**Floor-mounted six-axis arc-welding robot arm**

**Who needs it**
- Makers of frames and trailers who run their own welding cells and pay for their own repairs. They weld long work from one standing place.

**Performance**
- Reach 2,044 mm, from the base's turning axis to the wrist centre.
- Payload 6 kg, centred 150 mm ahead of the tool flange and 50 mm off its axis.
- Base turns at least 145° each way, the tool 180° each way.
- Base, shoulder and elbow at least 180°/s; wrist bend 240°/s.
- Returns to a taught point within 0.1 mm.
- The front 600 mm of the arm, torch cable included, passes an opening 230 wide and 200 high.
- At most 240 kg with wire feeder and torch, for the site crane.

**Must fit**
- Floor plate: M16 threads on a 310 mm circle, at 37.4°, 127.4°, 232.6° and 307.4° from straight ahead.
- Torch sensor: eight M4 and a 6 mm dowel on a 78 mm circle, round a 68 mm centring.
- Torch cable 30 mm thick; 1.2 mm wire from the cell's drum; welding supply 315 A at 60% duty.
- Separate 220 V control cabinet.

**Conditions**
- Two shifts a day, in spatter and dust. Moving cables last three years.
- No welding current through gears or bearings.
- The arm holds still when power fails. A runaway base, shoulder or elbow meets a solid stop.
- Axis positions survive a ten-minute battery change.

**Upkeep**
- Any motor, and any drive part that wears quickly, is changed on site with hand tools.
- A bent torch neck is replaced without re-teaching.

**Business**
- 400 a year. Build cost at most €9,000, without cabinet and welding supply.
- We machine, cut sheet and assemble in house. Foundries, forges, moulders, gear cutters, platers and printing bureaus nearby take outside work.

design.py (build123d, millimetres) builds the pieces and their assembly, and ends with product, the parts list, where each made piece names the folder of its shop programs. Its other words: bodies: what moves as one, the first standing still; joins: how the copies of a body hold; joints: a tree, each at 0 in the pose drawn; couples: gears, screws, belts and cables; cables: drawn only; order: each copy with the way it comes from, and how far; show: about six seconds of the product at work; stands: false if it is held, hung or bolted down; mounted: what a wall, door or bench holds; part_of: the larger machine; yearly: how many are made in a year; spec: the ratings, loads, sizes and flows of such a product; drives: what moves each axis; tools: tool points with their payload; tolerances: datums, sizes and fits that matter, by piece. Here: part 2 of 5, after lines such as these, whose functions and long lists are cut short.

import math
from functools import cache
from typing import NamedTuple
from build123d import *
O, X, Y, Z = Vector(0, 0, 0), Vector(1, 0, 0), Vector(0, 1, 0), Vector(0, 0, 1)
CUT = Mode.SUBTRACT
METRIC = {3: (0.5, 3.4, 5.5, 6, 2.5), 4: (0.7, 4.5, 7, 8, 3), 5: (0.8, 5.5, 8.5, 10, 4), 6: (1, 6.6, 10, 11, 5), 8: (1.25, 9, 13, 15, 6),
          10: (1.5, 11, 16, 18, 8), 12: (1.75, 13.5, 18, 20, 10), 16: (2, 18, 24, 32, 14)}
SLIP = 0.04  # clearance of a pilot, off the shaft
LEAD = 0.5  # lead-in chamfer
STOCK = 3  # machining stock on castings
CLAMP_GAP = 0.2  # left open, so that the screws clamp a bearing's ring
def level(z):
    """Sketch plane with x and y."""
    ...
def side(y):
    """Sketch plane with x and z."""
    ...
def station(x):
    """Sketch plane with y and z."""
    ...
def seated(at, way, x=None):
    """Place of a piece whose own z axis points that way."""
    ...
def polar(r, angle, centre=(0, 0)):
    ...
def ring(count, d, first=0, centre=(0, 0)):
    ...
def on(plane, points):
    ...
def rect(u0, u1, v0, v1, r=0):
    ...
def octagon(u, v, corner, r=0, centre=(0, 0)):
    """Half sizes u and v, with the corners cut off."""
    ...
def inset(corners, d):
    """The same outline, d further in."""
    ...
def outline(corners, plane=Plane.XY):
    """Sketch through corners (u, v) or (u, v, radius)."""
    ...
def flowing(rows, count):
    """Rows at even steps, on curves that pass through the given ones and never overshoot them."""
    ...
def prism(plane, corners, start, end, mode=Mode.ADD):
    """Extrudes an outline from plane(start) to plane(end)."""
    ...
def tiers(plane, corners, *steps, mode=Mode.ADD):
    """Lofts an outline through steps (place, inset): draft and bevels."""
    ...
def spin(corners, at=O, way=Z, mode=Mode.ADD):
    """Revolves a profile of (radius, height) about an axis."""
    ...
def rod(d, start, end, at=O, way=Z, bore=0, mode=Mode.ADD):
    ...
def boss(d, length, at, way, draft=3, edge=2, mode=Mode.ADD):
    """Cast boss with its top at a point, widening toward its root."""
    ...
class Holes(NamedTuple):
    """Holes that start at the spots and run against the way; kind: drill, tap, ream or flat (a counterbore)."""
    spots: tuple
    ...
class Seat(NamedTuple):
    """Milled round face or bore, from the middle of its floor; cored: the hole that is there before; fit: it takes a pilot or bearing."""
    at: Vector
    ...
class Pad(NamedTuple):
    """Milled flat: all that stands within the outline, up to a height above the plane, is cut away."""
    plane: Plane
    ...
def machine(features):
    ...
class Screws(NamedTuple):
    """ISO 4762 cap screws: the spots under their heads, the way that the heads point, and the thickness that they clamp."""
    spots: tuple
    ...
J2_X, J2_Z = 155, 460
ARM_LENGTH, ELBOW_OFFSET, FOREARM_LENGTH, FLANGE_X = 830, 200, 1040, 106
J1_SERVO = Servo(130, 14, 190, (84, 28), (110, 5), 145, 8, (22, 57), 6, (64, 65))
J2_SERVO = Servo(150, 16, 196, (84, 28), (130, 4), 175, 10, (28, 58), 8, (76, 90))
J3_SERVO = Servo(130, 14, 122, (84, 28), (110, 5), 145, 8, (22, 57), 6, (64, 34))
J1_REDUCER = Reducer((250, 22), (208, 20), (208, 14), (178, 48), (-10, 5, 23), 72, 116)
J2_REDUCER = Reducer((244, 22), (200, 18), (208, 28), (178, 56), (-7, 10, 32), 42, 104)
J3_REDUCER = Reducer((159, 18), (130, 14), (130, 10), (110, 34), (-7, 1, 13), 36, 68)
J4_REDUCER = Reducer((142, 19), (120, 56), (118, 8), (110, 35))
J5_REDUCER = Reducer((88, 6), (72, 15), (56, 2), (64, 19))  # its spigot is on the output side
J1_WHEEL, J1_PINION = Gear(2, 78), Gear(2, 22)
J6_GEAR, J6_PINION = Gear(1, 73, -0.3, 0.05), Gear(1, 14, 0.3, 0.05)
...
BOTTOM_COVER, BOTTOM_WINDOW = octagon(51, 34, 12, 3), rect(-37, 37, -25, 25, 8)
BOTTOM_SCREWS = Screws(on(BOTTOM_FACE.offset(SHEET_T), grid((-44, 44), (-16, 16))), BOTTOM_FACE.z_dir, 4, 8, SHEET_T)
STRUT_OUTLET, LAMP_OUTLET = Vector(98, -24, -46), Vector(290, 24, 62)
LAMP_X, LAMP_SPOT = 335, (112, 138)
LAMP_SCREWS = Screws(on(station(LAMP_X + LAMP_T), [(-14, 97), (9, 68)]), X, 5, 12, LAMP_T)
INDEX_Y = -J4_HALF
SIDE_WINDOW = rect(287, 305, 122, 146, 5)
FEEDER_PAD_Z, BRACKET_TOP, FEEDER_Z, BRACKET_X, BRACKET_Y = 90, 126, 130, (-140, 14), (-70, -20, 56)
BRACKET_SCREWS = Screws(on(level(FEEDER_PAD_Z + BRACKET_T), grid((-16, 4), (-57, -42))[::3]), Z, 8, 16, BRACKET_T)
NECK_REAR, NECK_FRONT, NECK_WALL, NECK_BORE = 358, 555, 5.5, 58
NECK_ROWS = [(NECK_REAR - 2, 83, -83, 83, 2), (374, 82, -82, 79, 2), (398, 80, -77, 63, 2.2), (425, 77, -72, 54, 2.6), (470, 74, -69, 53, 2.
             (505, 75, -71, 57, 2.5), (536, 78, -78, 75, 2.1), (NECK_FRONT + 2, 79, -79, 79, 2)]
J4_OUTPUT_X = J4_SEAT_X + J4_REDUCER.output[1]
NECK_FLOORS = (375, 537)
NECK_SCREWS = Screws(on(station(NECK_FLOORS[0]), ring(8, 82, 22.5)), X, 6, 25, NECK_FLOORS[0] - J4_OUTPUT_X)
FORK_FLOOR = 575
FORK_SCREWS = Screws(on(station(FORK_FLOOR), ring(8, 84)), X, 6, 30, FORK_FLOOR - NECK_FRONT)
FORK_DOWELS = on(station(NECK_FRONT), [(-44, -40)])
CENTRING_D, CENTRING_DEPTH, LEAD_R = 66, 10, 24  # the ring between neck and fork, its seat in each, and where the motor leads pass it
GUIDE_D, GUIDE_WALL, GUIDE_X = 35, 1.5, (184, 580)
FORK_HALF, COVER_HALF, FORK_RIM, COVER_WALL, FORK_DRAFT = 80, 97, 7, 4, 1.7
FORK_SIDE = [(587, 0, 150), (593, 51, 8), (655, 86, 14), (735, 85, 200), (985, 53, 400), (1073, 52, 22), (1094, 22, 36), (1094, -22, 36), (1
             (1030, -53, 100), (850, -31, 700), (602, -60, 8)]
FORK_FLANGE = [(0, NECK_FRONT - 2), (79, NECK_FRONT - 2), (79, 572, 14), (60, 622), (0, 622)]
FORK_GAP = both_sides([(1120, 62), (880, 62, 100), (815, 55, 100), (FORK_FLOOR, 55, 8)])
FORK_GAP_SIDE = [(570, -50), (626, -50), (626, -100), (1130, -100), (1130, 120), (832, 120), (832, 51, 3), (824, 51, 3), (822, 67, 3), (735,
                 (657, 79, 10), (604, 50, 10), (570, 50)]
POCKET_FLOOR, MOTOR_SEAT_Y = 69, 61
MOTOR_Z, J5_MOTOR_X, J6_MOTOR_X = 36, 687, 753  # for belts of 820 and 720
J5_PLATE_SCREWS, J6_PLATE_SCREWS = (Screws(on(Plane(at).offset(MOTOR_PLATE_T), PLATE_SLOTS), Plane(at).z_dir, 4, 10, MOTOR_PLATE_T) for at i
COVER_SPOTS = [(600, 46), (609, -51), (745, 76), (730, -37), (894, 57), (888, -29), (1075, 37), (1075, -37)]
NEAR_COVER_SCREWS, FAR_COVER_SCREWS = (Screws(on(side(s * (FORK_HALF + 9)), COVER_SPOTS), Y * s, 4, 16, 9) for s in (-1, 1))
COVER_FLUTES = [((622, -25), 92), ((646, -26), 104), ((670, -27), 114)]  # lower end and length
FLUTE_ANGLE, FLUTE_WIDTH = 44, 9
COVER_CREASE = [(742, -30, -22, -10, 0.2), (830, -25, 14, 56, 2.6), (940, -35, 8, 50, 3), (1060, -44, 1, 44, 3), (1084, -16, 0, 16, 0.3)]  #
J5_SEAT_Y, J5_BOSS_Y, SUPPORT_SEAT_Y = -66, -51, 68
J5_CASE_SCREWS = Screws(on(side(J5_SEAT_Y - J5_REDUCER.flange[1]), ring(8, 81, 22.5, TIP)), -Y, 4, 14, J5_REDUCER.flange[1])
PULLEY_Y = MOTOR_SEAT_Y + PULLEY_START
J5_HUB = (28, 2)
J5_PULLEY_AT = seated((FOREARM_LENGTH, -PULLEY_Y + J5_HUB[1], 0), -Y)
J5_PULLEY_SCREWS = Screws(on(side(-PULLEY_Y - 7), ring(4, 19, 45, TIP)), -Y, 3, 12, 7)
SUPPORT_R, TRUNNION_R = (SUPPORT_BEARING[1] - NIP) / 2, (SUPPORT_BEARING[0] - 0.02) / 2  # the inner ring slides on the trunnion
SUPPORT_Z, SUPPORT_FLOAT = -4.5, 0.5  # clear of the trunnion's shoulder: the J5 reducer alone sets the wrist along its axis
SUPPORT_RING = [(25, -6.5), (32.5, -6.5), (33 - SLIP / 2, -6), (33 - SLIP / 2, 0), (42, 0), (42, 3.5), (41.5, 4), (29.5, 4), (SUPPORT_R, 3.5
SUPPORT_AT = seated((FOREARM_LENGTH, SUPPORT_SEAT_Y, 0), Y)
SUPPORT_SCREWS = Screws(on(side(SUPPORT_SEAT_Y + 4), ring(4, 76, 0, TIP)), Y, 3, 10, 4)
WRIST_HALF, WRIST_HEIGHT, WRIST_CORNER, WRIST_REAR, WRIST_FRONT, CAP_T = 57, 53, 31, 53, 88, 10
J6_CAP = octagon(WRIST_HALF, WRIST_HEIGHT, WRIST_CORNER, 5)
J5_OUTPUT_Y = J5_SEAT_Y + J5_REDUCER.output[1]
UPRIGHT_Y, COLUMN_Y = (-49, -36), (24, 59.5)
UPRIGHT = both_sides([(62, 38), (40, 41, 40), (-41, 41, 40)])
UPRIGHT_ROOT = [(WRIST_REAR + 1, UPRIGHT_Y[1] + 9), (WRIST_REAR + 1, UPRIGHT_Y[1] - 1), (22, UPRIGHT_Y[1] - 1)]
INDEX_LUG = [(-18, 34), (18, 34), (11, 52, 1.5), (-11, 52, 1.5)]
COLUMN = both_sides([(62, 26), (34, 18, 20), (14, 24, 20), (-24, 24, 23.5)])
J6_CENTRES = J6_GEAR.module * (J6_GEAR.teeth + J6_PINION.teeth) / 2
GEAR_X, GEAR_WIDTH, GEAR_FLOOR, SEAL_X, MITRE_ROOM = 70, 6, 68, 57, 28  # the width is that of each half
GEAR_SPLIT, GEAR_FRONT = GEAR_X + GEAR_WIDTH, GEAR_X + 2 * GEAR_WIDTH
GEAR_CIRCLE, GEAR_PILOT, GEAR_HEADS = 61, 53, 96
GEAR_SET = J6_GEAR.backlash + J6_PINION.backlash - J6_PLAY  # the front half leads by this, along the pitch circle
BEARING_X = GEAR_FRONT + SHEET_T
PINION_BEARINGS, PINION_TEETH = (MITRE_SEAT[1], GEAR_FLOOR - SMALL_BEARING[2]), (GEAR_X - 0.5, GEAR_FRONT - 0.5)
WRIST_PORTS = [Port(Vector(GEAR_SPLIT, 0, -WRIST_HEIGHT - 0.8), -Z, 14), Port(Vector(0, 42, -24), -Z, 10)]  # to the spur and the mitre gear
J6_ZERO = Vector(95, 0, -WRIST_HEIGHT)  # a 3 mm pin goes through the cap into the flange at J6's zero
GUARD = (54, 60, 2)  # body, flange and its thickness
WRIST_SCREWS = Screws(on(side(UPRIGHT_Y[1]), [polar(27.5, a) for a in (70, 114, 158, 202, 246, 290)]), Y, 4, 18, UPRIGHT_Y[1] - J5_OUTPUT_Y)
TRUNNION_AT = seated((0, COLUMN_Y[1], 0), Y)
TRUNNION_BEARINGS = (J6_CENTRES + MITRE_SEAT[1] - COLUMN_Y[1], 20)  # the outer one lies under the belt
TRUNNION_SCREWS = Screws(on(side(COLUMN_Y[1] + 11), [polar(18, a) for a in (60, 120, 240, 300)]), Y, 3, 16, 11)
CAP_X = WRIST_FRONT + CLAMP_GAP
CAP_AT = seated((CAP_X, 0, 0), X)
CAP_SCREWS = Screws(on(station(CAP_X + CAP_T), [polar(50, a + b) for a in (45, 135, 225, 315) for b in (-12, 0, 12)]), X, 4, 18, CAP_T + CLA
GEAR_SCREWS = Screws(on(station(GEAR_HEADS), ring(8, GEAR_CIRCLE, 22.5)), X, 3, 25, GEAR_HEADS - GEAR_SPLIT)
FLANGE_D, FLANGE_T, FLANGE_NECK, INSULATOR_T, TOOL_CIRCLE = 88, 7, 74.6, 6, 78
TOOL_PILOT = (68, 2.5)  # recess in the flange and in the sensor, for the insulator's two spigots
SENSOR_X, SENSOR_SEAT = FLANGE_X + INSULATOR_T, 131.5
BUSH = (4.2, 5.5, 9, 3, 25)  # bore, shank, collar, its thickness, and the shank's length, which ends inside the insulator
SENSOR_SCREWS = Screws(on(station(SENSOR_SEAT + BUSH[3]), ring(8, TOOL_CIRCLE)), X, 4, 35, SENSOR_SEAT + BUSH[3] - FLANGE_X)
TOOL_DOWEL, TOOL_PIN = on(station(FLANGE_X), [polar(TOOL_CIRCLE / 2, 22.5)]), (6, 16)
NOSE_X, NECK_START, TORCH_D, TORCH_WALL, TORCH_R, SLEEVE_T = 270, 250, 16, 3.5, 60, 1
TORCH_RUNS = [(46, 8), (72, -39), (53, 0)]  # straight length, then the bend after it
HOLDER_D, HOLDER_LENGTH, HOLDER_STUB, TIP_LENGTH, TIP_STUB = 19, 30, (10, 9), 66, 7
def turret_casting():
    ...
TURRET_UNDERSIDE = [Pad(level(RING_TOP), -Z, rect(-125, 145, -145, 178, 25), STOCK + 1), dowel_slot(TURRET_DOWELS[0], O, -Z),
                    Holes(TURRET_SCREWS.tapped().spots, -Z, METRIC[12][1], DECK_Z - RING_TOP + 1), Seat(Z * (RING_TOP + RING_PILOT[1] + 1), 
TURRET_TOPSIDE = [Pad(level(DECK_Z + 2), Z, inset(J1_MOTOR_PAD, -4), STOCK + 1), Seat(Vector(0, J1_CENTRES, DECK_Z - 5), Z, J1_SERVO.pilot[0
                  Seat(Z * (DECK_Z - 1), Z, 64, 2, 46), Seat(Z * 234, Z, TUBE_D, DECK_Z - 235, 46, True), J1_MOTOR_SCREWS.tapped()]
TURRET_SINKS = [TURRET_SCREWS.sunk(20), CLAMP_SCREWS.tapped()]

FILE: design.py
TURRET_ARM_SIDE = [Seat(Vector(J2_X, J2_SEAT_Y, J2_Z), -Y, J2_REDUCER.flange[0] + 2, 22, 190), Seat(Vector(J2_X, J2_FLOOR_Y, J2_Z), -Y, J2_REDUCER.spigot[0], J2_FLOOR_Y - J2_SEAT_Y, 120, True),
                   Seat(J2_STOP[0], -Y, 46, 3), J2_CASE_SCREWS.tapped(), stop_sockets(J2_STOP, -Y)]
TURRET_EYES = [[*(Seat(eye, eyes.way, 30, 3) for eye in eyes.spots), eyes] for eyes in (EYES, LEFT_EYE, REAR_EYE)]
TURRET_REAR = [Pad(station(POST_X), -X, inset(rect(POST_Y - POST_HALF, POST_Y + POST_HALF, POST_FOOT[0], POST_FOOT[1] + 50, 1), -10), 3), POST_SCREWS.tapped()]
TURRET_MOTOR_SIDE = [Seat(Vector(J2_X, J2_MOTOR_Y, J2_Z), Y, 214, 3, 120), Seat(Vector(J2_X, J2_FLOOR_Y - 1, J2_Z), Y, J2_SERVO.pilot[0], J2_MOTOR_Y - J2_FLOOR_Y + 1, 120, True),
                     J2_MOTOR_SCREWS.tapped(21)]
TURRET_FRONT = [Pad(station(DOG_X), X, inset(rect(-DOG_HALF, DOG_HALF, 226, DOG_TOP, 6.2), -DOG_PLAY), 14), DOG_SCREWS.tapped()]  # the pocket's walls back the dog
TURRET_PORTS = [*J1_INLET.holes(), *J2_OUTLET.holes(), Holes((Vector(J2_X + J2_HOUSING_R, TURRET_LAYERS[2][0], J2_Z),), X, 8, 12, "tap", sink=1)]


def make_turret():
    with BuildPart() as part:
        add(turret_casting())
        machine(TURRET_UNDERSIDE + TURRET_TOPSIDE + TURRET_SINKS + TURRET_ARM_SIDE + TURRET_MOTOR_SIDE + TURRET_FRONT + TURRET_REAR + TURRET_PORTS)
        for cuts in TURRET_EYES:
            machine(cuts)
    return part.part


def arm_half_section(half, inner, outer, rib, radius):
    """From the middle of the inner face round the front to the middle of the outer face."""
    return [(0, inner), (half - 0.04 * (inner - ARM_PARTING), inner, 6), (half, ARM_PARTING), (half - ARM_TAPER * (ARM_PARTING - outer), outer, radius),
            (ARM_RIB + 9, outer - 1), (ARM_RIB, outer - 1 - rib), (0, outer - 1 - rib)]


def mirrored(half):
    return half[1:-1] + [(-c[0], *c[1:]) for c in reversed(half[1:-1])]


@cache
def arm_form():
    with BuildPart() as part:
        loft([outline(mirrored(arm_half_section(*row[1:])), level(row[0])) for row in flowing(ARM_ROWS, 16)])
        for row, way in ((ARM_ROWS[0], Y), (ARM_ROWS[-1], -Y)):
            revolve(outline(arm_half_section(*row[1:]), level(row[0])), Axis((0, 0, row[0]), way), 180, clean=False)
        add([seated(p, -Y) * Solid.make_cone(8, 8.6, 22) for p in ARM_NOTCHES], mode=CUT, clean=False)
    return part.part


def outer_wall(z):
    """y of the outer wall's two faces, outside first."""
    row = min(flowing(ARM_ROWS, ARM_LENGTH + 1), key=lambda r: abs(r[0] - z))
    return row[3] - 1 - row[4], row[3] + ARM_WALL


CLIP_SEATS = [Vector(0, round(outer_wall(z)[1] + 1.5, 1), z) for z in ARM_CLIPS]


@cache
def arm_room():
    """The cable way, with the recess at each hub."""
    with BuildPart() as part:
        rows = [r for r in flowing(ARM_ROWS, 16) if 100 < r[0] < 790]
        loft([outline([(s * u, v, r) for s in (1, -1) for u, v, r in [(half - ARM_WALL - 2, inner - ARM_WALL - 1, 8), (half - ARM_WALL - ARM_TAPER * (ARM_PARTING - outer), outer + ARM_WALL, 14)][::s]], level(z))
              for z, half, inner, outer, *_ in rows[:-1] + [[744, *rows[-1][1:]]]])
        tiers(side, HUB_RECESS, (HUB_FLOOR_Y - 2, 2), (HUB_FLOOR_Y - 5, -1), (-290, 1.2))
        tiers(side, TOP_RECESS, (TOP_FLOOR_Y - 2, 2), (TOP_FLOOR_Y - 5, -1), (-235, 1))
        for seat in CLIP_SEATS:
            boss(20, 6, seat, Y, edge=0.5, mode=CUT)
    return part.part


def grease_channel(port, hub_z):
    """In the reducer's seat, from a port to the reducer's bore."""
    (width, depth), out = GREASE_CHANNEL, Vector(port.at.X, port.at.Z - hub_z)
    along = Plane((0, hub_z), x_dir=out, z_dir=Z)
    corners = [(p.X, p.Y, width / 2 - 0.1) for p in on(along, rect(10, out.length + width / 2, -width / 2, width / 2))]
    return Pad(side(port.at.Y + port.depth - depth), Y, corners, depth + 0.5)


ARM_INSIDE = [Seat(Y * (J2_OUTPUT_Y + 4), Y, 218, 3), Seat(Vector(0, J3_OUTPUT_Y + 4, ARM_LENGTH), Y, 164, 3), Seat(Y * J2_OUTPUT_Y, Y, J2_REDUCER.output[0], 4, 0, True), Seat(Vector(0, J3_OUTPUT_Y, ARM_LENGTH), Y, J3_REDUCER.output[0], 4, 0, True)]
ARM_OUTSIDE = [Seat(Y * HUB_FLOOR_Y, -Y, 160, 5), Seat(Vector(0, TOP_FLOOR_Y, ARM_LENGTH), -Y, 106, 5)]
ARM_FLATS = [Pad(station(p.X), X * math.copysign(1, p.X), rect(p.Y - 7, p.Y + 9, p.Z - 70, p.Z + 70), 4) for p in ARM_MARKS]
ARM_CHANNELS = [grease_channel(J2_INLET, 0), grease_channel(J2_VENT, 0), grease_channel(J3_INLET, ARM_LENGTH)]
ARM_SLOTS = [dowel_slot(dowel, Z * z, Y) for dowel, z in zip(ARM_DOWELS, (0, ARM_LENGTH))]
ARM_HOLES = [J2_OUTPUT_SCREWS.clear(), J3_OUTPUT_SCREWS.clear(), *J2_INLET.holes(), *J2_VENT.holes(), *J3_INLET.holes(),
             Holes(ARM_NOTCHES, -Y, 6, 12, "tap", sink=LEAD),
             Holes((Plane(HUB_CAP_AT).origin,), -Y, 10, 15, "tap"), *(Holes((Vector(x, outer_wall(z)[0] - 1, z),), -Y, d, 20, "tap", sink=2) for x, z, d in ARM_FIXINGS)]


def make_lower_arm():
    with BuildPart() as part:
        add(arm_form())
        add(arm_room(), mode=CUT, clean=False)
        machine(ARM_INSIDE + ARM_CHANNELS + ARM_SLOTS + ARM_FLATS + ARM_OUTSIDE + ARM_HOLES)
    return part.part


def strut_section(x, near, far, low, high, radius, wall=0):
    """Widest on the middle plane, where the mould parts."""
    near, far, low, high, small = near + wall, far - wall, low + wall, high - wall, 5
    if wall:
        return outline(rect(near, far, low, high, radius - wall + 2), station(x))
    return outline([(0, low), (far, low + 0.05 * far, small), (far, high - 0.05 * far, small), (0, high), (near, high + 0.1 * near, radius), (near, low - 0.1 * near, radius)], station(x))


@cache
def stop_bosses():
    with BuildPart() as part:
        for seat in J3_STOPS:
            boss(38, 2 - seat.Y, seat - Y * 2, -Y, draft=1.2)
        tiers(side, STOP_WEB, (J3_SEAT_Y + 4, 1.5), (0, 0))
        prism(station, J4_MOTOR_ROOM, 0, J4_REAR_X, CUT)
    return part.part


@cache
def elbow_form():
    with BuildPart() as part:
        tiers(station, J4_SECTION, (J4_REAR_X - 6, J4_BEVEL + 6), (J4_REAR_X + J4_BEVEL, 0), (365, 0))
        prism(level, J4_PLAN, 100, 300, Mode.INTERSECT)
        tiers(side, ELBOW_BOX, *BOX_LAYERS)
        tiers(side, BELT_CASE, (-2, 0), (47, 1.5), (53, 7))
        loft([strut_section(*row) for row in flowing(STRUT_ROWS, 8)])
        spin(J3_BOSS, O, -Y)
        tiers(side, rect(-28, 16, 60, FEEDER_PAD_Z + 2, 3), (J3_SEAT_Y + 4, 1.5), (0, 0), (6, 0.3))
        tiers(side, rect(272, 352, 109, 162, 5), (SIDE_PLATE_Y, 0), (0, -1.8))
        tiers(side, rect(313, 349, 110, 119, 2), (SIDE_PLATE_Y - 12, 0.4), (SIDE_PLATE_Y + 2, 0))
        boss(COLLAR[0] + 4, 50, COLLAR_FACE - Y * 2, -Y, draft=5)
        tiers(side, TOP_PAD, (-40, 1.2), (0, 0), (40, 1.2))
        add(stop_bosses())
    return part.part


@cache
def elbow_room():
    """Gear cases of J3 and J4, and the cable way between them."""
    with BuildPart() as part:
        spin(J4_ROOM, Z * ELBOW_OFFSET, X)
        prism(side, BOX_ROOM, -51, 13)
        prism(side, BELT_ROOM, 0, 42)
        loft([strut_section(*row, ELBOW_WALL + 4) for row in flowing(STRUT_ROWS, 8) if row[0] > 60])
        prism(station, rect(-MOTOR_WINDOW / 2, MOTOR_WINDOW / 2, J4_MOTOR_Z - 31, J4_MOTOR_Z + 35, 5), 176, 200)
        prism(side, SIDE_WINDOW, SIDE_PLATE_Y - 4, -45)
        prism(BOTTOM_FACE.offset, BOTTOM_WINDOW, -16, 10)
        rod(COLLAR[1] + 2, -45, 6, COLLAR_FACE, -Y)
        spin(J3_ROOM, O, -Y)
    return part.part


J4_REAR_FACE = rect(J4_REAR_X - 23, J4_REAR_X, 60, 302, 10)
ELBOW_ARM_SIDE = [Seat(Y * J3_SEAT_Y, -Y, 176, 3, 120), Seat(Y * (J3_SEAT_Y + 16), -Y, J3_REDUCER.spigot[0], 16, 100, True), Seat(COLLAR_FACE, -Y, COLLAR[0] + 6, 3, 36),
                  *(Seat(seat, -Y, 42, 3) for seat in J3_STOPS), Pad(side(0), -Y, J4_REAR_FACE, J4_HALF + 1)]
ELBOW_MOTOR_SIDE = [Seat(Y * J3_MOTOR_Y, Y, 180, 4, 100), Seat(Y * -2, Y, J3_SERVO.pilot[0], J3_MOTOR_Y + 2, 100, True), Pad(side(0), Y, J4_REAR_FACE, J4_HALF + 1)]
ELBOW_FRONT = [Seat(Vector(J4_FRONT_X, 0, ELBOW_OFFSET), X, 204, 5, 136), Seat(Vector(J4_SEAT_X, 0, ELBOW_OFFSET), X, J4_REDUCER.flange[0] + 4, J4_FRONT_X - J4_SEAT_X, 110),
               Seat(Vector(296, 0, ELBOW_OFFSET), X, J4_REDUCER.spigot[0], J4_SEAT_X - 296, 110, True), Pad(station(LAMP_X), X, rect(-32, 34, 40, 107, 7), 4)]
ELBOW_TOPSIDE = [Pad(level(FEEDER_PAD_Z), Z, rect(-40, 16.2, J3_SEAT_Y - 12, 20, 11), 3)]
ELBOW_UNDERSIDE = [Pad(BOTTOM_FACE, BOTTOM_FACE.z_dir, rect(-62, 66, -54, 54, 11), 6)]
ELBOW_HOLES = [J3_CASE_SCREWS.tapped(), J3_MOTOR_SCREWS.tapped(), J4_CASE_SCREWS.tapped(), stop_sockets(J3_STOPS, -Y, 0), COLLAR_SCREWS.tapped(), SIDE_PLATE_SCREWS.tapped(),
               J4_PLATE_SCREWS.tapped(11), REAR_COVER_SCREWS.tapped(11), BOTTOM_SCREWS.tapped(13), LAMP_SCREWS.tapped(12), BRACKET_SCREWS.tapped(), *J3_OUTLET.holes(),
               Holes((LEAD_OUTLET,), -X, 20, 22), Holes((STRUT_OUTLET - Z * 12,), -Z, 25, 12, "flat"), Holes((STRUT_OUTLET,), -Z, 20, 18), Holes((LAMP_OUTLET,), Y, 8, 13, sink=2.5)]


def make_elbow_housing():
    with BuildPart() as part:
        add(elbow_form())
        add(elbow_room(), mode=CUT)
        machine(ELBOW_ARM_SIDE + ELBOW_MOTOR_SIDE + ELBOW_FRONT + ELBOW_TOPSIDE + ELBOW_UNDERSIDE + ELBOW_HOLES)
    return part.part


def neck_section(x, half, low, high, fullness, wall=0):
    """Two arches that meet, with draft, on the middle plane."""
    half, low, high, lean, edges = half - wall, low + wall, high - wall, 0.03, []
    for hand in (1, -1):
        points = []
        for k in range(13):
            c, s = math.cos(k * math.pi / 12), math.sin(k * math.pi / 12)
            r = (abs(c) ** fullness + abs(s) ** fullness) ** (-1 / fullness)
            points.append(Vector(x, hand * half * r * s, ((high if c > 0 else -low) - lean * half * r * s) * r * c))
        edges.append(Edge.make_spline(points, [Vector(0, hand, -lean), Vector(0, -hand, -lean)]))
    return Face(Wire(edges))


@cache
def neck_form():
    with BuildPart() as part:
        loft([neck_section(*row) for row in flowing(NECK_ROWS, 14)])
        tiers(side, rect(NECK_REAR - 1, NECK_REAR + 15, -12, 12, 2), (INDEX_Y, 0), (-72, -0.5))
        tiers(side, rect(NECK_FRONT - 16, NECK_FRONT + 1, -14, 14, 3), (-82, 0), (-68, -0.5))
    return part.part

@cache
def neck_room():
    with BuildPart() as part:
        rows = [row for row in flowing(NECK_ROWS, NECK_FRONT - NECK_REAR + 5) if NECK_FLOORS[0] - 0.5 < row[0] < NECK_FLOORS[1] + 0.5]
        loft([neck_section(x, half - 1, low + 1 + 0.2 * (-low - 69), high - 0.3 * (high - 53), n, NECK_WALL) for x, half, low, high, n in rows[::18]])
        rod(NECK_BORE, NECK_REAR - 8, NECK_FRONT + 8, O, X)
    return part.part


NECK_REAR_END = [Seat(X * NECK_REAR, -X, 180, 3, 54), Seat(X * J4_OUTPUT_X, -X, J4_REDUCER.output[0], J4_OUTPUT_X - NECK_REAR, 54, True),
                 Holes(NECK_SCREWS.tapped().spots, -X, METRIC[6][1], NECK_SCREWS.grip + 0.5)]
NECK_FRONT_END = [Seat(X * NECK_FRONT, X, 176, 3, 54), Seat(X * (NECK_FRONT - CENTRING_DEPTH), X, CENTRING_D, CENTRING_DEPTH, 54, True), FORK_SCREWS.tapped(), Holes(FORK_DOWELS, X, 6, 8, "ream"),
                  Holes(on(station(NECK_FRONT), ring(8, 82, 22.5)), X, 12, NECK_FRONT - NECK_FLOORS[1] + 1)]


def make_neck():
    with BuildPart() as part:
        add(neck_form())
        add(neck_room(), mode=CUT)
        machine(NECK_REAR_END + NECK_FRONT_END)
    return part.part


@cache
def fork_form():
    with BuildPart() as part:
        tiers(side, FORK_SIDE, (-FORK_HALF - 2, 0), (0, -FORK_DRAFT), (FORK_HALF + 2, 0))
        spin(FORK_FLANGE, O, X)
        tiers(side, rect(NECK_FRONT - 1, 572, -14, 14, 3), (-82, 0), (-68, -0.5))
        for hand, motor_x in ((-1, J5_MOTOR_X), (1, J6_MOTOR_X)):
            tiers(side, inset(FORK_SIDE, FORK_RIM), (hand * POCKET_FLOOR, 0.6), (hand * (FORK_HALF + 3), 0), mode=CUT)
            tiers(side, octagon(49, 33, 10, 4, (motor_x, MOTOR_Z)), (hand * (MOTOR_SEAT_Y + 2), 0.3), (hand * (POCKET_FLOOR + 1), 0), mode=CUT)
            for spot in on(side(hand * (FORK_HALF + 2)), COVER_SPOTS):
                spin([(0, -16), (6.4, -16), (5.8, 0), (0, 0)], spot, Y * hand)
    return part.part


@cache
def fork_room():
    """The gap between the beams, the motor room under the hump, and the cored holes."""
    with BuildPart() as part:
        prism(level, FORK_GAP, -110, 130)
        prism(side, FORK_GAP_SIDE, -70, 70, Mode.INTERSECT)
        spin([(0, -1), (47, -1), (46, J5_BOSS_Y + 63, 1.5), (0, J5_BOSS_Y + 63)], Vector(FOREARM_LENGTH, -63, 0), Y, CUT)
        rod(NECK_BORE, NECK_FRONT - 8, FORK_FLOOR + 5, O, X)
        for hand, motor_x, d in ((-1, J5_MOTOR_X, J5_REDUCER.spigot[0] - 6), (1, J6_MOTOR_X, 60)):
            prism(side, rect(motor_x - 33, motor_x + 33, MOTOR_Z - MOTOR_WINDOW / 2 + 0.5, MOTOR_Z + MOTOR_WINDOW / 2 - 0.5, 4), hand * 50, hand * (MOTOR_SEAT_Y + 2))
            rod(d, 45, POCKET_FLOOR, X * FOREARM_LENGTH, Y * hand)
    return part.part


def fork_side_cuts(hand, motor_x):
    return [Pad(side(hand * FORK_HALF), Y * hand, inset([(u, v, 12) for u, v, _ in FORK_SIDE], -8), 3),
            Pad(side(hand * MOTOR_SEAT_Y), Y * hand, octagon(50, 33.5, 10, 4.5, (motor_x, MOTOR_Z)), 9)]


FORK_NEAR_SIDE = [*fork_side_cuts(-1, J5_MOTOR_X), Seat(Vector(FOREARM_LENGTH, J5_SEAT_Y, 0), -Y, J5_REDUCER.flange[0] + 0.6, 14, 62),
                  Seat(Vector(FOREARM_LENGTH, J5_BOSS_Y + 1, 0), -Y, J5_REDUCER.spigot[0], J5_BOSS_Y + 1 - J5_SEAT_Y, 62, True)]
FORK_FAR_SIDE = [*fork_side_cuts(1, J6_MOTOR_X), Seat(Vector(FOREARM_LENGTH, SUPPORT_SEAT_Y, 0), Y, 86, 3, 56), Seat(Vector(FOREARM_LENGTH, 61, 0), Y, 66, SUPPORT_SEAT_Y - 61, 56, True)]
FORK_REAR_END = [Seat(X * NECK_FRONT, -X, 176, 3, 54), Seat(X * (NECK_FRONT + CENTRING_DEPTH), -X, CENTRING_D, CENTRING_DEPTH, 54, True)]
FORK_HOLES = [Holes(FORK_SCREWS.tapped().spots, -X, METRIC[6][1], FORK_SCREWS.grip + 0.5), Holes(FORK_DOWELS, -X, 6, FORK_SCREWS.grip + 1, "ream"), NEAR_COVER_SCREWS.tapped(), FAR_COVER_SCREWS.tapped(),
              J5_PLATE_SCREWS.tapped(8), J6_PLATE_SCREWS.tapped(8), J5_CASE_SCREWS.tapped(), SUPPORT_SCREWS.tapped(7)]


def make_fork():
    with BuildPart() as part:
        add(fork_form())
        add(fork_room(), mode=CUT)
        machine(FORK_NEAR_SIDE + FORK_FAR_SIDE + FORK_REAR_END + FORK_HOLES)
    return part.part


@cache
def cover_casting(hand):
    with BuildPart() as part:
        tiers(side, FORK_SIDE, (2 - FORK_HALF, 0), (6 - COVER_HALF, 0.4), (2 - COVER_HALF, 2.2), (-COVER_HALF, 6))
        loft([outline([(0.4 - COVER_HALF, low), (-COVER_HALF - rise, ridge), (0.4 - COVER_HALF, high)], station(x)) for x, low, ridge, high, rise in COVER_CREASE], ruled=True)
        for start, length in COVER_FLUTES:
            along = Plane((start[0], -COVER_HALF, start[1]), x_dir=(math.cos(math.radians(FLUTE_ANGLE)), 0, math.sin(math.radians(FLUTE_ANGLE))), z_dir=-Y)
            tiers(along.offset, rect(-4, length, -FLUTE_WIDTH / 2, FLUTE_WIDTH / 2, 4.2), (-1.4, 2.4), (0.5, -0.8), mode=CUT)
        tiers(side, inset(FORK_SIDE, COVER_WALL), (3 - FORK_HALF, 0), (7 - COVER_HALF, 0.5), (4.5 - COVER_HALF, 3), mode=CUT)
        for spot in on(side(2 - FORK_HALF), COVER_SPOTS):
            spin([(0, -16), (5.9, -16), (5.4, 0), (0, 0)], spot, Y)
        if hand > 0:
            mirror(about=Plane.XZ, mode=Mode.REPLACE)
    return part.part


def cover_cuts(hand):
    """The joint face, then the screw holes."""
    screws = NEAR_COVER_SCREWS if hand < 0 else FAR_COVER_SCREWS
    return [Pad(side(hand * FORK_HALF), -Y * hand, inset([(u, v, 12) for u, v, _ in FORK_SIDE], -8), 3), screws.sunk(12), screws.clear()]


def side_cover(hand):
    with BuildPart() as part:
        add(cover_casting(hand))
        machine(cover_cuts(hand))
    return part.part


def make_right_cover():
    return side_cover(-1)


def make_left_cover():
    return side_cover(1)


@cache
def wrist_form():
    with BuildPart() as part:
        section = [(0, -WRIST_HEIGHT - 0.8), (WRIST_HALF - WRIST_CORNER, -WRIST_HEIGHT, 5), *J6_CAP[:3]]
        tiers(station, section + [(-c[0], -c[1], *c[2:]) for c in section], (WRIST_REAR, 4), (WRIST_REAR + 6, 0), (WRIST_FRONT + 2, 0))
        tiers(side, UPRIGHT, (UPRIGHT_Y[0] - 1.5, 0.4), (UPRIGHT_Y[1], 0))
        prism(level, UPRIGHT_ROOT, -36, 36)
        prism(side, INDEX_LUG, UPRIGHT_Y[0] + 0.5, UPRIGHT_Y[1])
        tiers(side, COLUMN, (COLUMN_Y[0], 0), (COLUMN_Y[1] + 2, 0.8))
    return part.part


@cache
def wrist_room():
    with BuildPart() as part:
        spin([(0, 48), (23, 48), (23, 59), (28, 59), (28, GEAR_FLOOR + STOCK), (34, GEAR_FLOOR + STOCK), (34, 94), (0, 94)], O, X)
    return part.part


PINION_AXIS = Y * J6_CENTRES
WRIST_FRONT_END = [Seat(X * WRIST_FRONT, X, 142, 3, 64), Seat(X * BEARING_X, X, J6_BEARING[1], WRIST_FRONT - BEARING_X, 64, True), Seat(X * GEAR_FLOOR, X, 80, BEARING_X - GEAR_FLOOR, 52),
                   Seat(X * SEAL_X, X, SEAL[1], GEAR_FLOOR - SEAL_X, 42, True), Seat(X * (SEAL_X - GUARD[2]), X, GUARD[1] + 0.4, GUARD[2], 42),
                   Seat(X * (WRIST_REAR - 1), X, GUARD[0], SEAL_X - GUARD[2] - WRIST_REAR + 1, 42),
                   Seat(PINION_AXIS + X * GEAR_FLOOR, X, 21, WRIST_FRONT - GEAR_FLOOR), Holes((PINION_AXIS + X * GEAR_FLOOR,), X, 14.5, GEAR_FLOOR - MITRE_SEAT[1]),
                   Seat(PINION_AXIS + X * PINION_BEARINGS[1], X, SMALL_SEAT, GEAR_FLOOR - PINION_BEARINGS[1], 14, True), CAP_SCREWS.tapped()]
WRIST_REAR_END = [Seat(PINION_AXIS + X * (MITRE_SEAT[1] - 1), -X, MITRE_ROOM, MITRE_SEAT[1] + 25), Seat(PINION_AXIS + X * (PINION_BEARINGS[0] + SMALL_BEARING[2]), -X, SMALL_SEAT, 6, 0, True)]
WRIST_NEAR_SIDE = [Seat(Y * UPRIGHT_Y[0], -Y, 96, 2), Seat(Y * J5_OUTPUT_Y, -Y, J5_REDUCER.output[0], J5_OUTPUT_Y - UPRIGHT_Y[0], 0, True),
                   Holes(WRIST_SCREWS.tapped().spots, -Y, METRIC[4][1], WRIST_SCREWS.grip + 0.5)]
WRIST_FAR_SIDE = [Pad(side(COLUMN_Y[1]), Y, rect(-32, 70, -34, 34, 8), 3), Seat(Y * J6_CENTRES, Y, MITRE_ROOM + 1, COLUMN_Y[1] - J6_CENTRES, 0, True), TRUNNION_SCREWS.tapped(6)]
WRIST_HOLES = [Holes((port.at,), port.way, 8, port.depth + 3, "tap") for port in WRIST_PORTS]


def make_wrist_housing():
    with BuildPart() as part:
        add(wrist_form())
        add(wrist_room(), mode=CUT)
        machine(WRIST_FRONT_END + WRIST_REAR_END + WRIST_NEAR_SIDE + WRIST_FAR_SIDE + WRIST_HOLES)
    return part.part


# ================================================================ turned pieces: (radius, height) from the bore's lower end round the outside
def turned(profile, features=()):
    with BuildPart() as part:
        spin(profile)
        machine(features)
    return part.part


PILOT_TOP = RING_TOP + RING_PILOT[1]
J1_RING = [(RING_BORE / 2, J1_OUTPUT_Z), (J1_REDUCER.output[0] / 2, J1_OUTPUT_Z), (J1_REDUCER.output[0] / 2, RING_BOTTOM + 1), (J1_REDUCER.output[0] / 2 + 1, RING_BOTTOM),
           (RING_D / 2 - 3, RING_BOTTOM), (RING_D / 2, RING_BOTTOM + 3), (RING_D / 2, RING_TOP - 1), (RING_D / 2 - 1, RING_TOP), ((RING_PILOT[0] - SLIP) / 2, RING_TOP),
           ((RING_PILOT[0] - SLIP) / 2, PILOT_TOP - 1), (RING_PILOT[0] / 2 - 1, PILOT_TOP), (RING_ROOM / 2 + 1, PILOT_TOP), (RING_ROOM / 2, PILOT_TOP - 1), (RING_ROOM / 2, RING_FLOOR), (RING_BORE / 2, RING_FLOOR)]
J1_RING_CUTS = [Seat(Vector(0, J1_CENTRES, WHEEL_Z - 5), Z, PINION_ROOM, PILOT_TOP - WHEEL_Z + 5), J1_OUTPUT_SCREWS.clear(), TURRET_SCREWS.tapped(), Holes(TURRET_DOWELS, Z, 8, 11, "ream")]
J1_RING_FLAT = [Pad(station(J1_INDEX.X), X, rect(-24, 24, RING_BOTTOM - 8, RING_BOTTOM + 18, 6.5), 2)]


def make_j1_ring():
    return turned(J1_RING, J1_RING_CUTS + J1_RING_FLAT + J1_OUTLET.holes())


CABLE_TUBE = [(BORE / 2, 1), (BORE / 2 + 1, 0), (TUBE_D / 2 - 0.6, 0), (TUBE_D / 2, 1.6), (TUBE_D / 2, TUBE_LENGTH - TUBE_SEAT - 1), ((TUBE_D + TUBE_PRESS) / 2, TUBE_LENGTH - TUBE_SEAT),
              ((TUBE_D + TUBE_PRESS) / 2, TUBE_LENGTH), (TUBE_COLLAR[0] / 2, TUBE_LENGTH), (TUBE_COLLAR[0] / 2, TUBE_LENGTH + TUBE_COLLAR[1] - LEAD),
              (TUBE_COLLAR[0] / 2 - LEAD, TUBE_LENGTH + TUBE_COLLAR[1]), (BORE / 2 + 2, TUBE_LENGTH + TUBE_COLLAR[1]), (BORE / 2, TUBE_LENGTH + TUBE_COLLAR[1] - 2)]


def make_cable_tube():
    """Shields the cables in J1 and J4."""
    return turned(CABLE_TUBE)


STOP_R = (STOP_D + STOP_PRESS) / 2
STOP_PIN = [(0, -STOP_DEPTH), (STOP_R - 0.7, -STOP_DEPTH), (STOP_R, 1.5 - STOP_DEPTH), (STOP_R, STOP_HEIGHT - LEAD), (STOP_R - LEAD, STOP_HEIGHT), (0, STOP_HEIGHT)]
STOP_THREAD = buffer_screws((O,), Z).tapped()


def make_stop_pin():
    """Hardened, and pressed to the floor of its socket; its thread draws it out after a crash."""
    return turned(STOP_PIN, [STOP_THREAD])


CENTRING_AT, CENTRING_LENGTH = seated(X * (NECK_FRONT - CENTRING_DEPTH), X), 2 * CENTRING_DEPTH - 0.5
CENTRING_RING = [(GUIDE_D / 2 + 0.1, LEAD), (GUIDE_D / 2 + 0.6, 0), (CENTRING_D / 2 - 1, 0), ((CENTRING_D - SLIP) / 2, 1), ((CENTRING_D - SLIP) / 2, CENTRING_LENGTH - 1),
                 (CENTRING_D / 2 - 1, CENTRING_LENGTH), (GUIDE_D / 2 + 0.6, CENTRING_LENGTH), (GUIDE_D / 2 + 0.1, CENTRING_LENGTH - LEAD)]
LEAD_WINDOWS = [Pad(level(0), Z, rect(hand * LEAD_R - 4.3, hand * LEAD_R + 4.3, -10, 10, 4.2), CENTRING_LENGTH) for hand in (1, -1)]


def make_centring_ring():
    """Pilots the fork on the neck and carries the guide tube."""
    return turned(CENTRING_RING, LEAD_WINDOWS)


def make_guide_tube():
    """Parts the torch cable from the leads of the J5 and J6 motors, which twist round it."""
    return turned(rect(GUIDE_D / 2 - GUIDE_WALL, GUIDE_D / 2, *GUIDE_X))


def tooth_flank(gear, radii, teeth=None):
    """Half the angle that a tooth spans at each radius."""
    teeth, pressure = teeth or gear.teeth, math.radians(20)
    base = gear.module * teeth / 2 * math.cos(pressure)
    half = (gear.module * (math.pi / 2 + 2 * gear.shift * math.tan(pressure)) - gear.backlash) / (gear.module * teeth) + math.tan(pressure) - pressure
    return [half - (math.tan(a) - a) for a in (math.acos(min(base / r, 1)) for r in radii)]


def gear_outline(gear, plane):
    """Involute teeth, the first on the x axis."""
    tip, root = gear.tip / 2, gear.tip / 2 - 2.25 * gear.module
    radii = [root + (tip - root) * k / 6 for k in range(7)]
    halves, edges = [math.degrees(a) for a in tooth_flank(gear, radii)], []
    for k in range(gear.teeth):
        middle, step = 360 * k / gear.teeth, 360 / gear.teeth
        rise, fall = ([Vector(polar(r, middle + hand * a)) for r, a in zip(radii, halves)] for hand in (-1, 1))
        edges += [Edge.make_spline(rise), Edge.make_three_point_arc(rise[-1], polar(tip, middle), fall[-1]), Edge.make_spline(fall[::-1]),
                  Edge.make_three_point_arc(fall[0], polar(root, middle + step / 2), polar(root, middle + step - halves[0]))]
    return Face(Wire(edges)).moved(plane.location)


def geared(profile, gear, start, end, features=()):
    """A turned blank with teeth between two heights."""
    with BuildPart() as part:
        spin(profile)
        gaps = outline(rect(-gear.tip, gear.tip, -gear.tip, gear.tip), level(start)) - gear_outline(gear, level(start))
        extrude(gaps, amount=end - start, dir=Z, mode=CUT)
        machine(features)
    return part.part


WHEEL_AT = Pos(0, 0, WHEEL_Z)
WHEEL_BLANK = [(WHEEL_BORE / 2, LEAD), (WHEEL_BORE / 2 + LEAD, 0), (J1_WHEEL.tip / 2, 0), (J1_WHEEL.tip / 2, WHEEL_WIDTH), (WHEEL_BORE / 2 + LEAD, WHEEL_WIDTH), (WHEEL_BORE / 2, WHEEL_WIDTH - LEAD)]
WHEEL_HOLES = [WHEEL_SCREWS.within(WHEEL_AT).clear()]


def make_j1_wheel():
    return geared(WHEEL_BLANK, J1_WHEEL, 0, WHEEL_WIDTH, WHEEL_HOLES)


def keyway(servo):
    """Width, and reach from the axis (DIN 6885)."""
    return servo.key, round(servo.shaft[0] / 2 + 0.45 * servo.key, 1)


def cut_keyway(servo, start, end):
    width, reach = keyway(servo)
    prism(level, rect(0, reach, -width / 2, width / 2), start, end, CUT)


PINION_BLANK = [(J1_SERVO.shaft[0] / 2, LEAD), (J1_SERVO.shaft[0] / 2 + LEAD, 0), (J1_PINION.tip / 2, 0), (J1_PINION.tip / 2, PINION_WIDTH), (PINION_HUB[0] / 2, PINION_WIDTH),
                (PINION_HUB[0] / 2, PINION_HUB[1] - 1), (PINION_HUB[0] / 2 - 1, PINION_HUB[1]), (J1_SERVO.shaft[0] / 2 + LEAD, PINION_HUB[1]), (J1_SERVO.shaft[0] / 2, PINION_HUB[1] - LEAD)]
PINION_HOLES = [Holes((Vector(PINION_HUB[0] / 2, 0, PINION_SCREW_Z),), X, 5, 8, "tap")]


def make_j1_pinion():
    with BuildPart() as part:
        add(geared(PINION_BLANK, J1_PINION, 0, PINION_WIDTH, PINION_HOLES))
        cut_keyway(J1_SERVO, 0, PINION_HUB[1])
    return part.part


HUB_CAP_HOLES = [Holes((O,), -Z, 10, 21, "tap")]


def make_hub_cap():
    return turned(HUB_CAP, HUB_CAP_HOLES)


def pulley_radius(teeth):
    return round(teeth * BELT_PITCH / math.pi / 2 - PITCH_LINE, 2)


def groove_outline(teeth, z):
    """Round-bottomed grooves for an HTD 5M belt."""
    with BuildSketch(level(z)) as grooves:
        with PolarLocations(pulley_radius(teeth) - GROOVE_DEPTH + 3, teeth):
            SlotOverall(6, GROOVE_WIDTH)
    return grooves.sketch


J4_PULLEY_AT = seated((J4_PULLEY_X, 0, ELBOW_OFFSET), X)
J4_INPUT = (76, 57)  # outside and bore of the wave generator's shaft
J4_PULLEY_LENGTH = J4_INPUT_X - J4_PULLEY_X
J4_PULLEY = [(J4_INPUT[1] / 2, LEAD), (J4_INPUT[1] / 2 + LEAD, 0), (pulley_radius(J4_TEETH[1]), 0), (pulley_radius(J4_TEETH[1]), PULLEY_WIDTH), (41, PULLEY_WIDTH), (41, J4_PULLEY_LENGTH + 3),
             (J4_INPUT[0] / 2 + LEAD, J4_PULLEY_LENGTH + 3), (J4_INPUT[0] / 2, J4_PULLEY_LENGTH + 2.5), (J4_INPUT[0] / 2, J4_PULLEY_LENGTH), (J4_INPUT[1] / 2, J4_PULLEY_LENGTH)]
J4_PULLEY_HOLES = [J4_PULLEY_SCREWS.within(J4_PULLEY_AT).clear()]
J5_PULLEY_LENGTH = PULLEY_WIDTH + J5_HUB[1]
J5_PULLEY = [(0, J5_HUB[1]), (J5_HUB[0] / 2, J5_HUB[1]), (J5_HUB[0] / 2, LEAD), (J5_HUB[0] / 2 + LEAD, 0), (18, 0), (18, J5_HUB[1]), (pulley_radius(J5_TEETH[1]), J5_HUB[1]),
             (pulley_radius(J5_TEETH[1]), J5_PULLEY_LENGTH), (0, J5_PULLEY_LENGTH)]
J5_PULLEY_HOLES = [J5_PULLEY_SCREWS.within(J5_PULLEY_AT).sunk(PULLEY_WIDTH - J5_PULLEY_SCREWS.grip)._replace(d=6), J5_PULLEY_SCREWS.within(J5_PULLEY_AT).clear()]


def pulley(profile, teeth, start, features):
    with BuildPart() as part:
        spin(profile)
        extrude(groove_outline(teeth, start), amount=PULLEY_WIDTH, mode=CUT)
        machine(features)
    return part.part


def make_j4_pulley():
    return pulley(J4_PULLEY, J4_TEETH[1], 0, J4_PULLEY_HOLES)


def make_j5_pulley():
    return pulley(J5_PULLEY, J5_TEETH[1], J5_HUB[1], J5_PULLEY_HOLES)


# both mitre shafts have z = 0 where their axes cross
JOURNAL_R = SMALL_BEARING[0] / 2
MITRE_STUB = [(0, MITRE_SEAT[0] + 0.5), (MITRE_BORE / 2 - 0.4, MITRE_SEAT[0] + 0.5), (MITRE_BORE / 2 - 0.01, MITRE_SEAT[0] + 0.9), (MITRE_BORE / 2 - 0.01, MITRE_SEAT[1] + 0.3),
              (JOURNAL_R - 0.4, MITRE_SEAT[1] + 0.3), (JOURNAL_R, MITRE_SEAT[1] + 0.7)]
MITRE_SCREW = Screws((Z * (MITRE_SEAT[0] - 1),), -Z, 4, 10, 1.5)
MITRE_SHAFT_FLAT = Pad(station(MITRE_FLAT), X, rect(-12, 12, 2, MITRE_SEAT[1] - 1.5, 3.5), 1)
GEAR_TURN, PINION_TURN = (math.degrees(arc / (gear.module * gear.teeth / 2)) for gear, arc in ((J6_GEAR, GEAR_SET), (J6_PINION, GEAR_SET / 2)))
INPUT_AT = seated(PINION_AXIS, Y) * Rot(0, 0, 180 / MITRE.teeth + PINION_TURN)
INPUT_SHOULDER, INPUT_PULLEY = COLUMN_Y[1] + TRUNNION_BEARINGS[1] + INPUT_BEARING[2] - J6_CENTRES, PULLEY_Y - J6_CENTRES
CUP_R, CUP_FLOOR = 26, INPUT_SHOULDER + 1  # the pulley is a cup over the trunnion's nose
J6_INPUT = [*MITRE_STUB, (JOURNAL_R, INPUT_SHOULDER), (6.2, INPUT_SHOULDER), (6.2, CUP_FLOOR), (CUP_R, CUP_FLOOR), (CUP_R, INPUT_PULLEY), (pulley_radius(J6_TEETH[1]), INPUT_PULLEY),
            (pulley_radius(J6_TEETH[1]), INPUT_PULLEY + PULLEY_WIDTH), (0, INPUT_PULLEY + PULLEY_WIDTH)]
J6_INPUT_HOLES = [Holes(tuple(p + Z * (INPUT_PULLEY + PULLEY_WIDTH - p.Z) for p in TRUNNION_SCREWS.within(INPUT_AT).spots), Z, 10, PULLEY_WIDTH + 0.5)]


def make_j6_input_pulley():
    """Pulley and shaft in one; its holes let the key reach the trunnion's screws."""
    return pulley(J6_INPUT, J6_TEETH[1], INPUT_PULLEY, [*J6_INPUT_HOLES, MITRE_SCREW.tapped(), MITRE_SHAFT_FLAT])


PINION_SHAFT_AT = seated(PINION_AXIS, X, Z) * Rot(0, 0, -PINION_TURN)
PINION_SHOULDER = PINION_BEARINGS[1] + SMALL_BEARING[2]
J6_PINION_BLANK = [*MITRE_STUB, (JOURNAL_R, PINION_SHOULDER), (5.9, PINION_SHOULDER), (5.9, PINION_TEETH[0]), (J6_PINION.tip / 2, PINION_TEETH[0]), (J6_PINION.tip / 2, PINION_TEETH[1]), (0, PINION_TEETH[1])]


def make_j6_pinion_shaft():
    return geared(J6_PINION_BLANK, J6_PINION, *PINION_TEETH, [MITRE_SCREW.tapped(), MITRE_SHAFT_FLAT])


PINION_SPACER = [c[:2] for c in rect(SPACER[0] / 2, SPACER[1] / 2, PINION_BEARINGS[0] + SMALL_BEARING[2], PINION_BEARINGS[1])]


def make_pinion_spacer():
    """Takes the pull of the mitre screw past the balls."""
    return turned(PINION_SPACER)


CABLE_GUARD = [(BORE / 2, WRIST_REAR + 0.4), (BORE / 2 + 1.2, WRIST_REAR - 0.8), (GUARD[0] / 2 - 0.05, WRIST_REAR - 0.8), (GUARD[0] / 2 - 0.05, SEAL_X - GUARD[2]), (GUARD[1] / 2, SEAL_X - GUARD[2]),
               (GUARD[1] / 2, SEAL_X), (BORE / 2, SEAL_X)]


def make_cable_guard():
    """The torch cable bends over this as it enters J6; the lip seal shuts it in."""
    return turned(CABLE_GUARD)


J6_AT = seated(O, X)
GEAR_SPIGOT = (GEAR_PILOT - SLIP / 2) / 2
J6_GEAR_BLANK = [(BORE / 2, SEAL_X + 1.5), (BORE / 2 + 1, SEAL_X + 0.5), (SEAL[0] / 2 - 0.5, SEAL_X + 0.5), (SEAL[0] / 2, SEAL_X + 1.5), (SEAL[0] / 2, GEAR_FLOOR + 1), (34, GEAR_FLOOR + 1), (34, GEAR_X),
                 (J6_GEAR.tip / 2, GEAR_X), (J6_GEAR.tip / 2, GEAR_SPLIT), (GEAR_SPIGOT, GEAR_SPLIT), (GEAR_SPIGOT, BEARING_X + 1.6), (GEAR_SPIGOT - 0.4, BEARING_X + 2), (BORE / 2, BEARING_X + 2)]
J6_GEAR_HOLES = [GEAR_SCREWS.within(J6_AT).tapped(8)]


def make_j6_gear():
    """The rear half of the split gear."""
    return geared(J6_GEAR_BLANK, J6_GEAR, GEAR_X, GEAR_SPLIT, J6_GEAR_HOLES)


GEAR_HALF = [(GEAR_PILOT / 2, GEAR_SPLIT + LEAD), (GEAR_PILOT / 2 + LEAD, GEAR_SPLIT), (J6_GEAR.tip / 2, GEAR_SPLIT), (J6_GEAR.tip / 2, GEAR_FRONT), (GEAR_PILOT / 2 + LEAD, GEAR_FRONT),
             (GEAR_PILOT / 2, GEAR_FRONT - LEAD)]
SETTING_SPOT = [(GEAR_CIRCLE / 2, 0)]
GEAR_HALF_HOLES = [Holes(J6_GEAR_HOLES[0].spots, -Z, 3.8, GEAR_WIDTH + 0.5), Holes(on(level(GEAR_SPLIT), SETTING_SPOT), -Z, 2, GEAR_WIDTH + 0.5)]


def make_j6_gear_half():
    """An eccentric key through the flange turns it until the play is gone; the gear screws then clamp it."""
    return geared(GEAR_HALF, J6_GEAR, GEAR_SPLIT, GEAR_FRONT, GEAR_HALF_HOLES)


BEARING_TOP, FLANGE_REAR, RECESS_X = BEARING_X + J6_BEARING[2], BEARING_X + CLAMP_GAP, FLANGE_X - TOOL_PILOT[1]
TOOL_FLANGE = [(BORE / 2, BEARING_X + 2.5), (GEAR_PILOT / 2, BEARING_X + 2.5), (GEAR_PILOT / 2, FLANGE_REAR + 0.3), (GEAR_PILOT / 2 + 0.3, FLANGE_REAR), (J6_BEARING[0] / 2 - LEAD, FLANGE_REAR),
               (J6_BEARING[0] / 2, FLANGE_REAR + LEAD), (J6_BEARING[0] / 2, BEARING_TOP), (FLANGE_NECK / 2, BEARING_TOP), (FLANGE_NECK / 2, FLANGE_X - FLANGE_T), (FLANGE_D / 2, FLANGE_X - FLANGE_T),
               (FLANGE_D / 2, FLANGE_X - LEAD), (FLANGE_D / 2 - LEAD, FLANGE_X), (TOOL_PILOT[0] / 2 + LEAD, FLANGE_X), (TOOL_PILOT[0] / 2, FLANGE_X - LEAD), (TOOL_PILOT[0] / 2, RECESS_X), (BORE / 2, RECESS_X)]
TOOL_PIN_HOLE = Holes(tuple(Plane(J6_AT).to_local_coords(p) for p in TOOL_DOWEL), Z, TOOL_PIN[0], 4, "ream", 0.5)
TOOL_FLANGE_HOLES = [GEAR_SCREWS.within(J6_AT).sunk(RECESS_X - GEAR_HEADS), GEAR_SCREWS.within(J6_AT).clear(), SENSOR_SCREWS.within(J6_AT).tapped(9), TOOL_PIN_HOLE,
                     Holes(on(level(RECESS_X), SETTING_SPOT), Z, METRIC[3][1], RECESS_X - BEARING_X)]
FLANGE_ZERO = Holes((Vector(0, -FLANGE_NECK / 2, J6_ZERO.X),), -Y, 3, 4, "ream")


def make_tool_flange():
    """Welding pattern: eight M4 and a 6 mm dowel on a 78 circle, round a 68 H7 recess."""
    return turned(TOOL_FLANGE, [*TOOL_FLANGE_HOLES, FLANGE_ZERO])


SPIGOT_R, INSULATOR_ENDS = (TOOL_PILOT[0] - SLIP) / 2, (RECESS_X + 0.5, SENSOR_X + TOOL_PILOT[1] - 0.5)

INSULATOR = [(BORE / 2, INSULATOR_ENDS[0]), (SPIGOT_R - 0.3, INSULATOR_ENDS[0]), (SPIGOT_R, INSULATOR_ENDS[0] + 0.3), (SPIGOT_R, FLANGE_X), (FLANGE_D / 2 - LEAD, FLANGE_X), (FLANGE_D / 2, FLANGE_X + LEAD),
             (FLANGE_D / 2, SENSOR_X - LEAD), (FLANGE_D / 2 - LEAD, SENSOR_X), (SPIGOT_R, SENSOR_X), (SPIGOT_R, INSULATOR_ENDS[1] - 0.3), (SPIGOT_R - 0.3, INSULATOR_ENDS[1]), (BORE / 2, INSULATOR_ENDS[1])]
BUSH_HOLES = Holes(tuple(p + Z * INSULATOR_T for p in TOOL_FLANGE_HOLES[2].spots), Z, BUSH[1] + 0.3, INSULATOR_T + 0.5)
INSULATOR_HOLES = [BUSH_HOLES, TOOL_PIN_HOLE._replace(spots=tuple(p + Z * INSULATOR_T for p in TOOL_PIN_HOLE.spots), depth=INSULATOR_T + 0.5)]


def make_insulator():
    return turned(INSULATOR, INSULATOR_HOLES)


TRUNNION_RIB, TRUNNION_TOP = (z + INPUT_BEARING[2] for z in TRUNNION_BEARINGS)
TRUNNION_SHOULDER, TRUNNION_FACE, TRUNNION_NOSE = SUPPORT_SEAT_Y + SUPPORT_Z + SUPPORT_BEARING[2] + SUPPORT_FLOAT - COLUMN_Y[1], 15, 14.5
TRUNNION = [(9, TRUNNION_RIB), (INPUT_SEAT / 2, TRUNNION_RIB), (INPUT_SEAT / 2, -1.5), (INPUT_BEARING[1] / 2 + LEAD, -2),
            (MITRE_ROOM / 2, -2), ((MITRE_ROOM + 1 - SLIP) / 2, -1.5), ((MITRE_ROOM + 1 - SLIP) / 2, 0), (TRUNNION_R - LEAD, 0), (TRUNNION_R, LEAD),
            (TRUNNION_R, TRUNNION_SHOULDER), (24.2, TRUNNION_SHOULDER), (24.2, TRUNNION_FACE), (TRUNNION_NOSE, TRUNNION_FACE), (TRUNNION_NOSE, TRUNNION_TOP),
            (INPUT_BEARING[1] / 2 + LEAD, TRUNNION_TOP), (INPUT_SEAT / 2, TRUNNION_TOP - LEAD), (INPUT_SEAT / 2, TRUNNION_BEARINGS[1]), (9, TRUNNION_BEARINGS[1])]
TRUNNION_HOLES = [TRUNNION_SCREWS.within(TRUNNION_AT).sunk(TRUNNION_FACE - TRUNNION_SCREWS.grip), TRUNNION_SCREWS.within(TRUNNION_AT).clear()]


def make_trunnion():
    """Carries the wrist's left side and the J6 input shaft."""
    return turned(TRUNNION, TRUNNION_HOLES)


SUPPORT_HOLES = [SUPPORT_SCREWS.within(SUPPORT_AT).clear()]


def make_bearing_ring():
    return turned(SUPPORT_RING, SUPPORT_HOLES)


REAR_COVER_PROFILE = [(TUBE_D / 2, LEAD), (TUBE_D / 2 + LEAD, 0), (REAR_COVER[0] / 2, 0), (REAR_COVER[0] / 2, REAR_COVER[1] - 1), (REAR_COVER[0] / 2 - 1, REAR_COVER[1]), (38, REAR_COVER[1]),
                      (34, REAR_COVER[2]), (TUBE_D / 2 + LEAD, REAR_COVER[2]), (TUBE_D / 2, REAR_COVER[2] - LEAD)]
REAR_COVER_HOLES = [REAR_COVER_SCREWS.within(REAR_COVER_AT).clear()]


def make_rear_cover():
    return turned(REAR_COVER_PROFILE, REAR_COVER_HOLES)


COLLAR_AT = seated(COLLAR_FACE, -Y)
COLLAR_PROFILE = [(COLLAR[1] / 2, 1), (COLLAR[1] / 2 + 1, 0), (COLLAR[0] / 2, 0), (COLLAR[0] / 2, COLLAR[2] - 1), (COLLAR[0] / 2 - 1, COLLAR[2]), (COLLAR[1] / 2 + 1, COLLAR[2]), (COLLAR[1] / 2, COLLAR[2] - 1)]
COLLAR_HOLES = [COLLAR_SCREWS.within(COLLAR_AT).sunk(2), COLLAR_SCREWS.within(COLLAR_AT).clear()]


def make_cable_collar():
    return turned(COLLAR_PROFILE, COLLAR_HOLES)


J6_CAP_CUTS = [Seat(Z * (BEARING_TOP - CAP_X), -Z, J6_BEARING[1], BEARING_TOP - CAP_X, 0, True), Seat(Z * (CAP_T + 1), -Z, 80, CAP_T + 1),
               Holes(tuple(p - Z * CAP_T for p in CAP_SCREWS.within(CAP_AT).spots), -Z, METRIC[4][1], CAP_T + 0.5), Holes((Plane(CAP_AT).to_local_coords(J6_ZERO),), -Y, FLANGE_ZERO.d, 14, "ream")]


def make_j6_cap():
    with BuildPart() as part:
        prism(level, J6_CAP, 0, CAP_T)
        machine(J6_CAP_CUTS)
    return part.part


def torch_path(start=NECK_START):
    """Centre line of the swan neck."""
    at, heading, edges = X * NECK_START, 0, []
    way = lambda angle: Vector(math.cos(math.radians(angle)), 0, math.sin(math.radians(angle)))
    for run, bend in TORCH_RUNS:
        edges.append(Edge.make_line(at if edges else X * start, at := at + way(heading) * run))
        if bend:
            edges.append(Edge.make_tangent_arc(at, way(heading), at := at + way(heading + bend / 2) * 2 * TORCH_R * math.sin(math.radians(abs(bend) / 2))))
            heading += bend
    return Wire(edges), at, way(heading)


TORCH_PATH, TORCH_END, TORCH_WAY = torch_path()
HOLDER_AT = seated(TORCH_END, TORCH_WAY, Y)
NECK_THREAD = Holes((TORCH_END,), TORCH_WAY, HOLDER_STUB[0], HOLDER_STUB[1] + 3, "flat")  # M10 x 1


def swan_tube(d, wall, start, features=()):
    with BuildPart() as part:
        with BuildSketch(station(start)):
            Circle(d / 2)
            Circle(d / 2 - wall, mode=CUT)
        sweep(path=torch_path(start)[0])
        machine(features)
    return part.part


def make_torch_neck():
    return swan_tube(TORCH_D, TORCH_WALL, NECK_START, [NECK_THREAD])
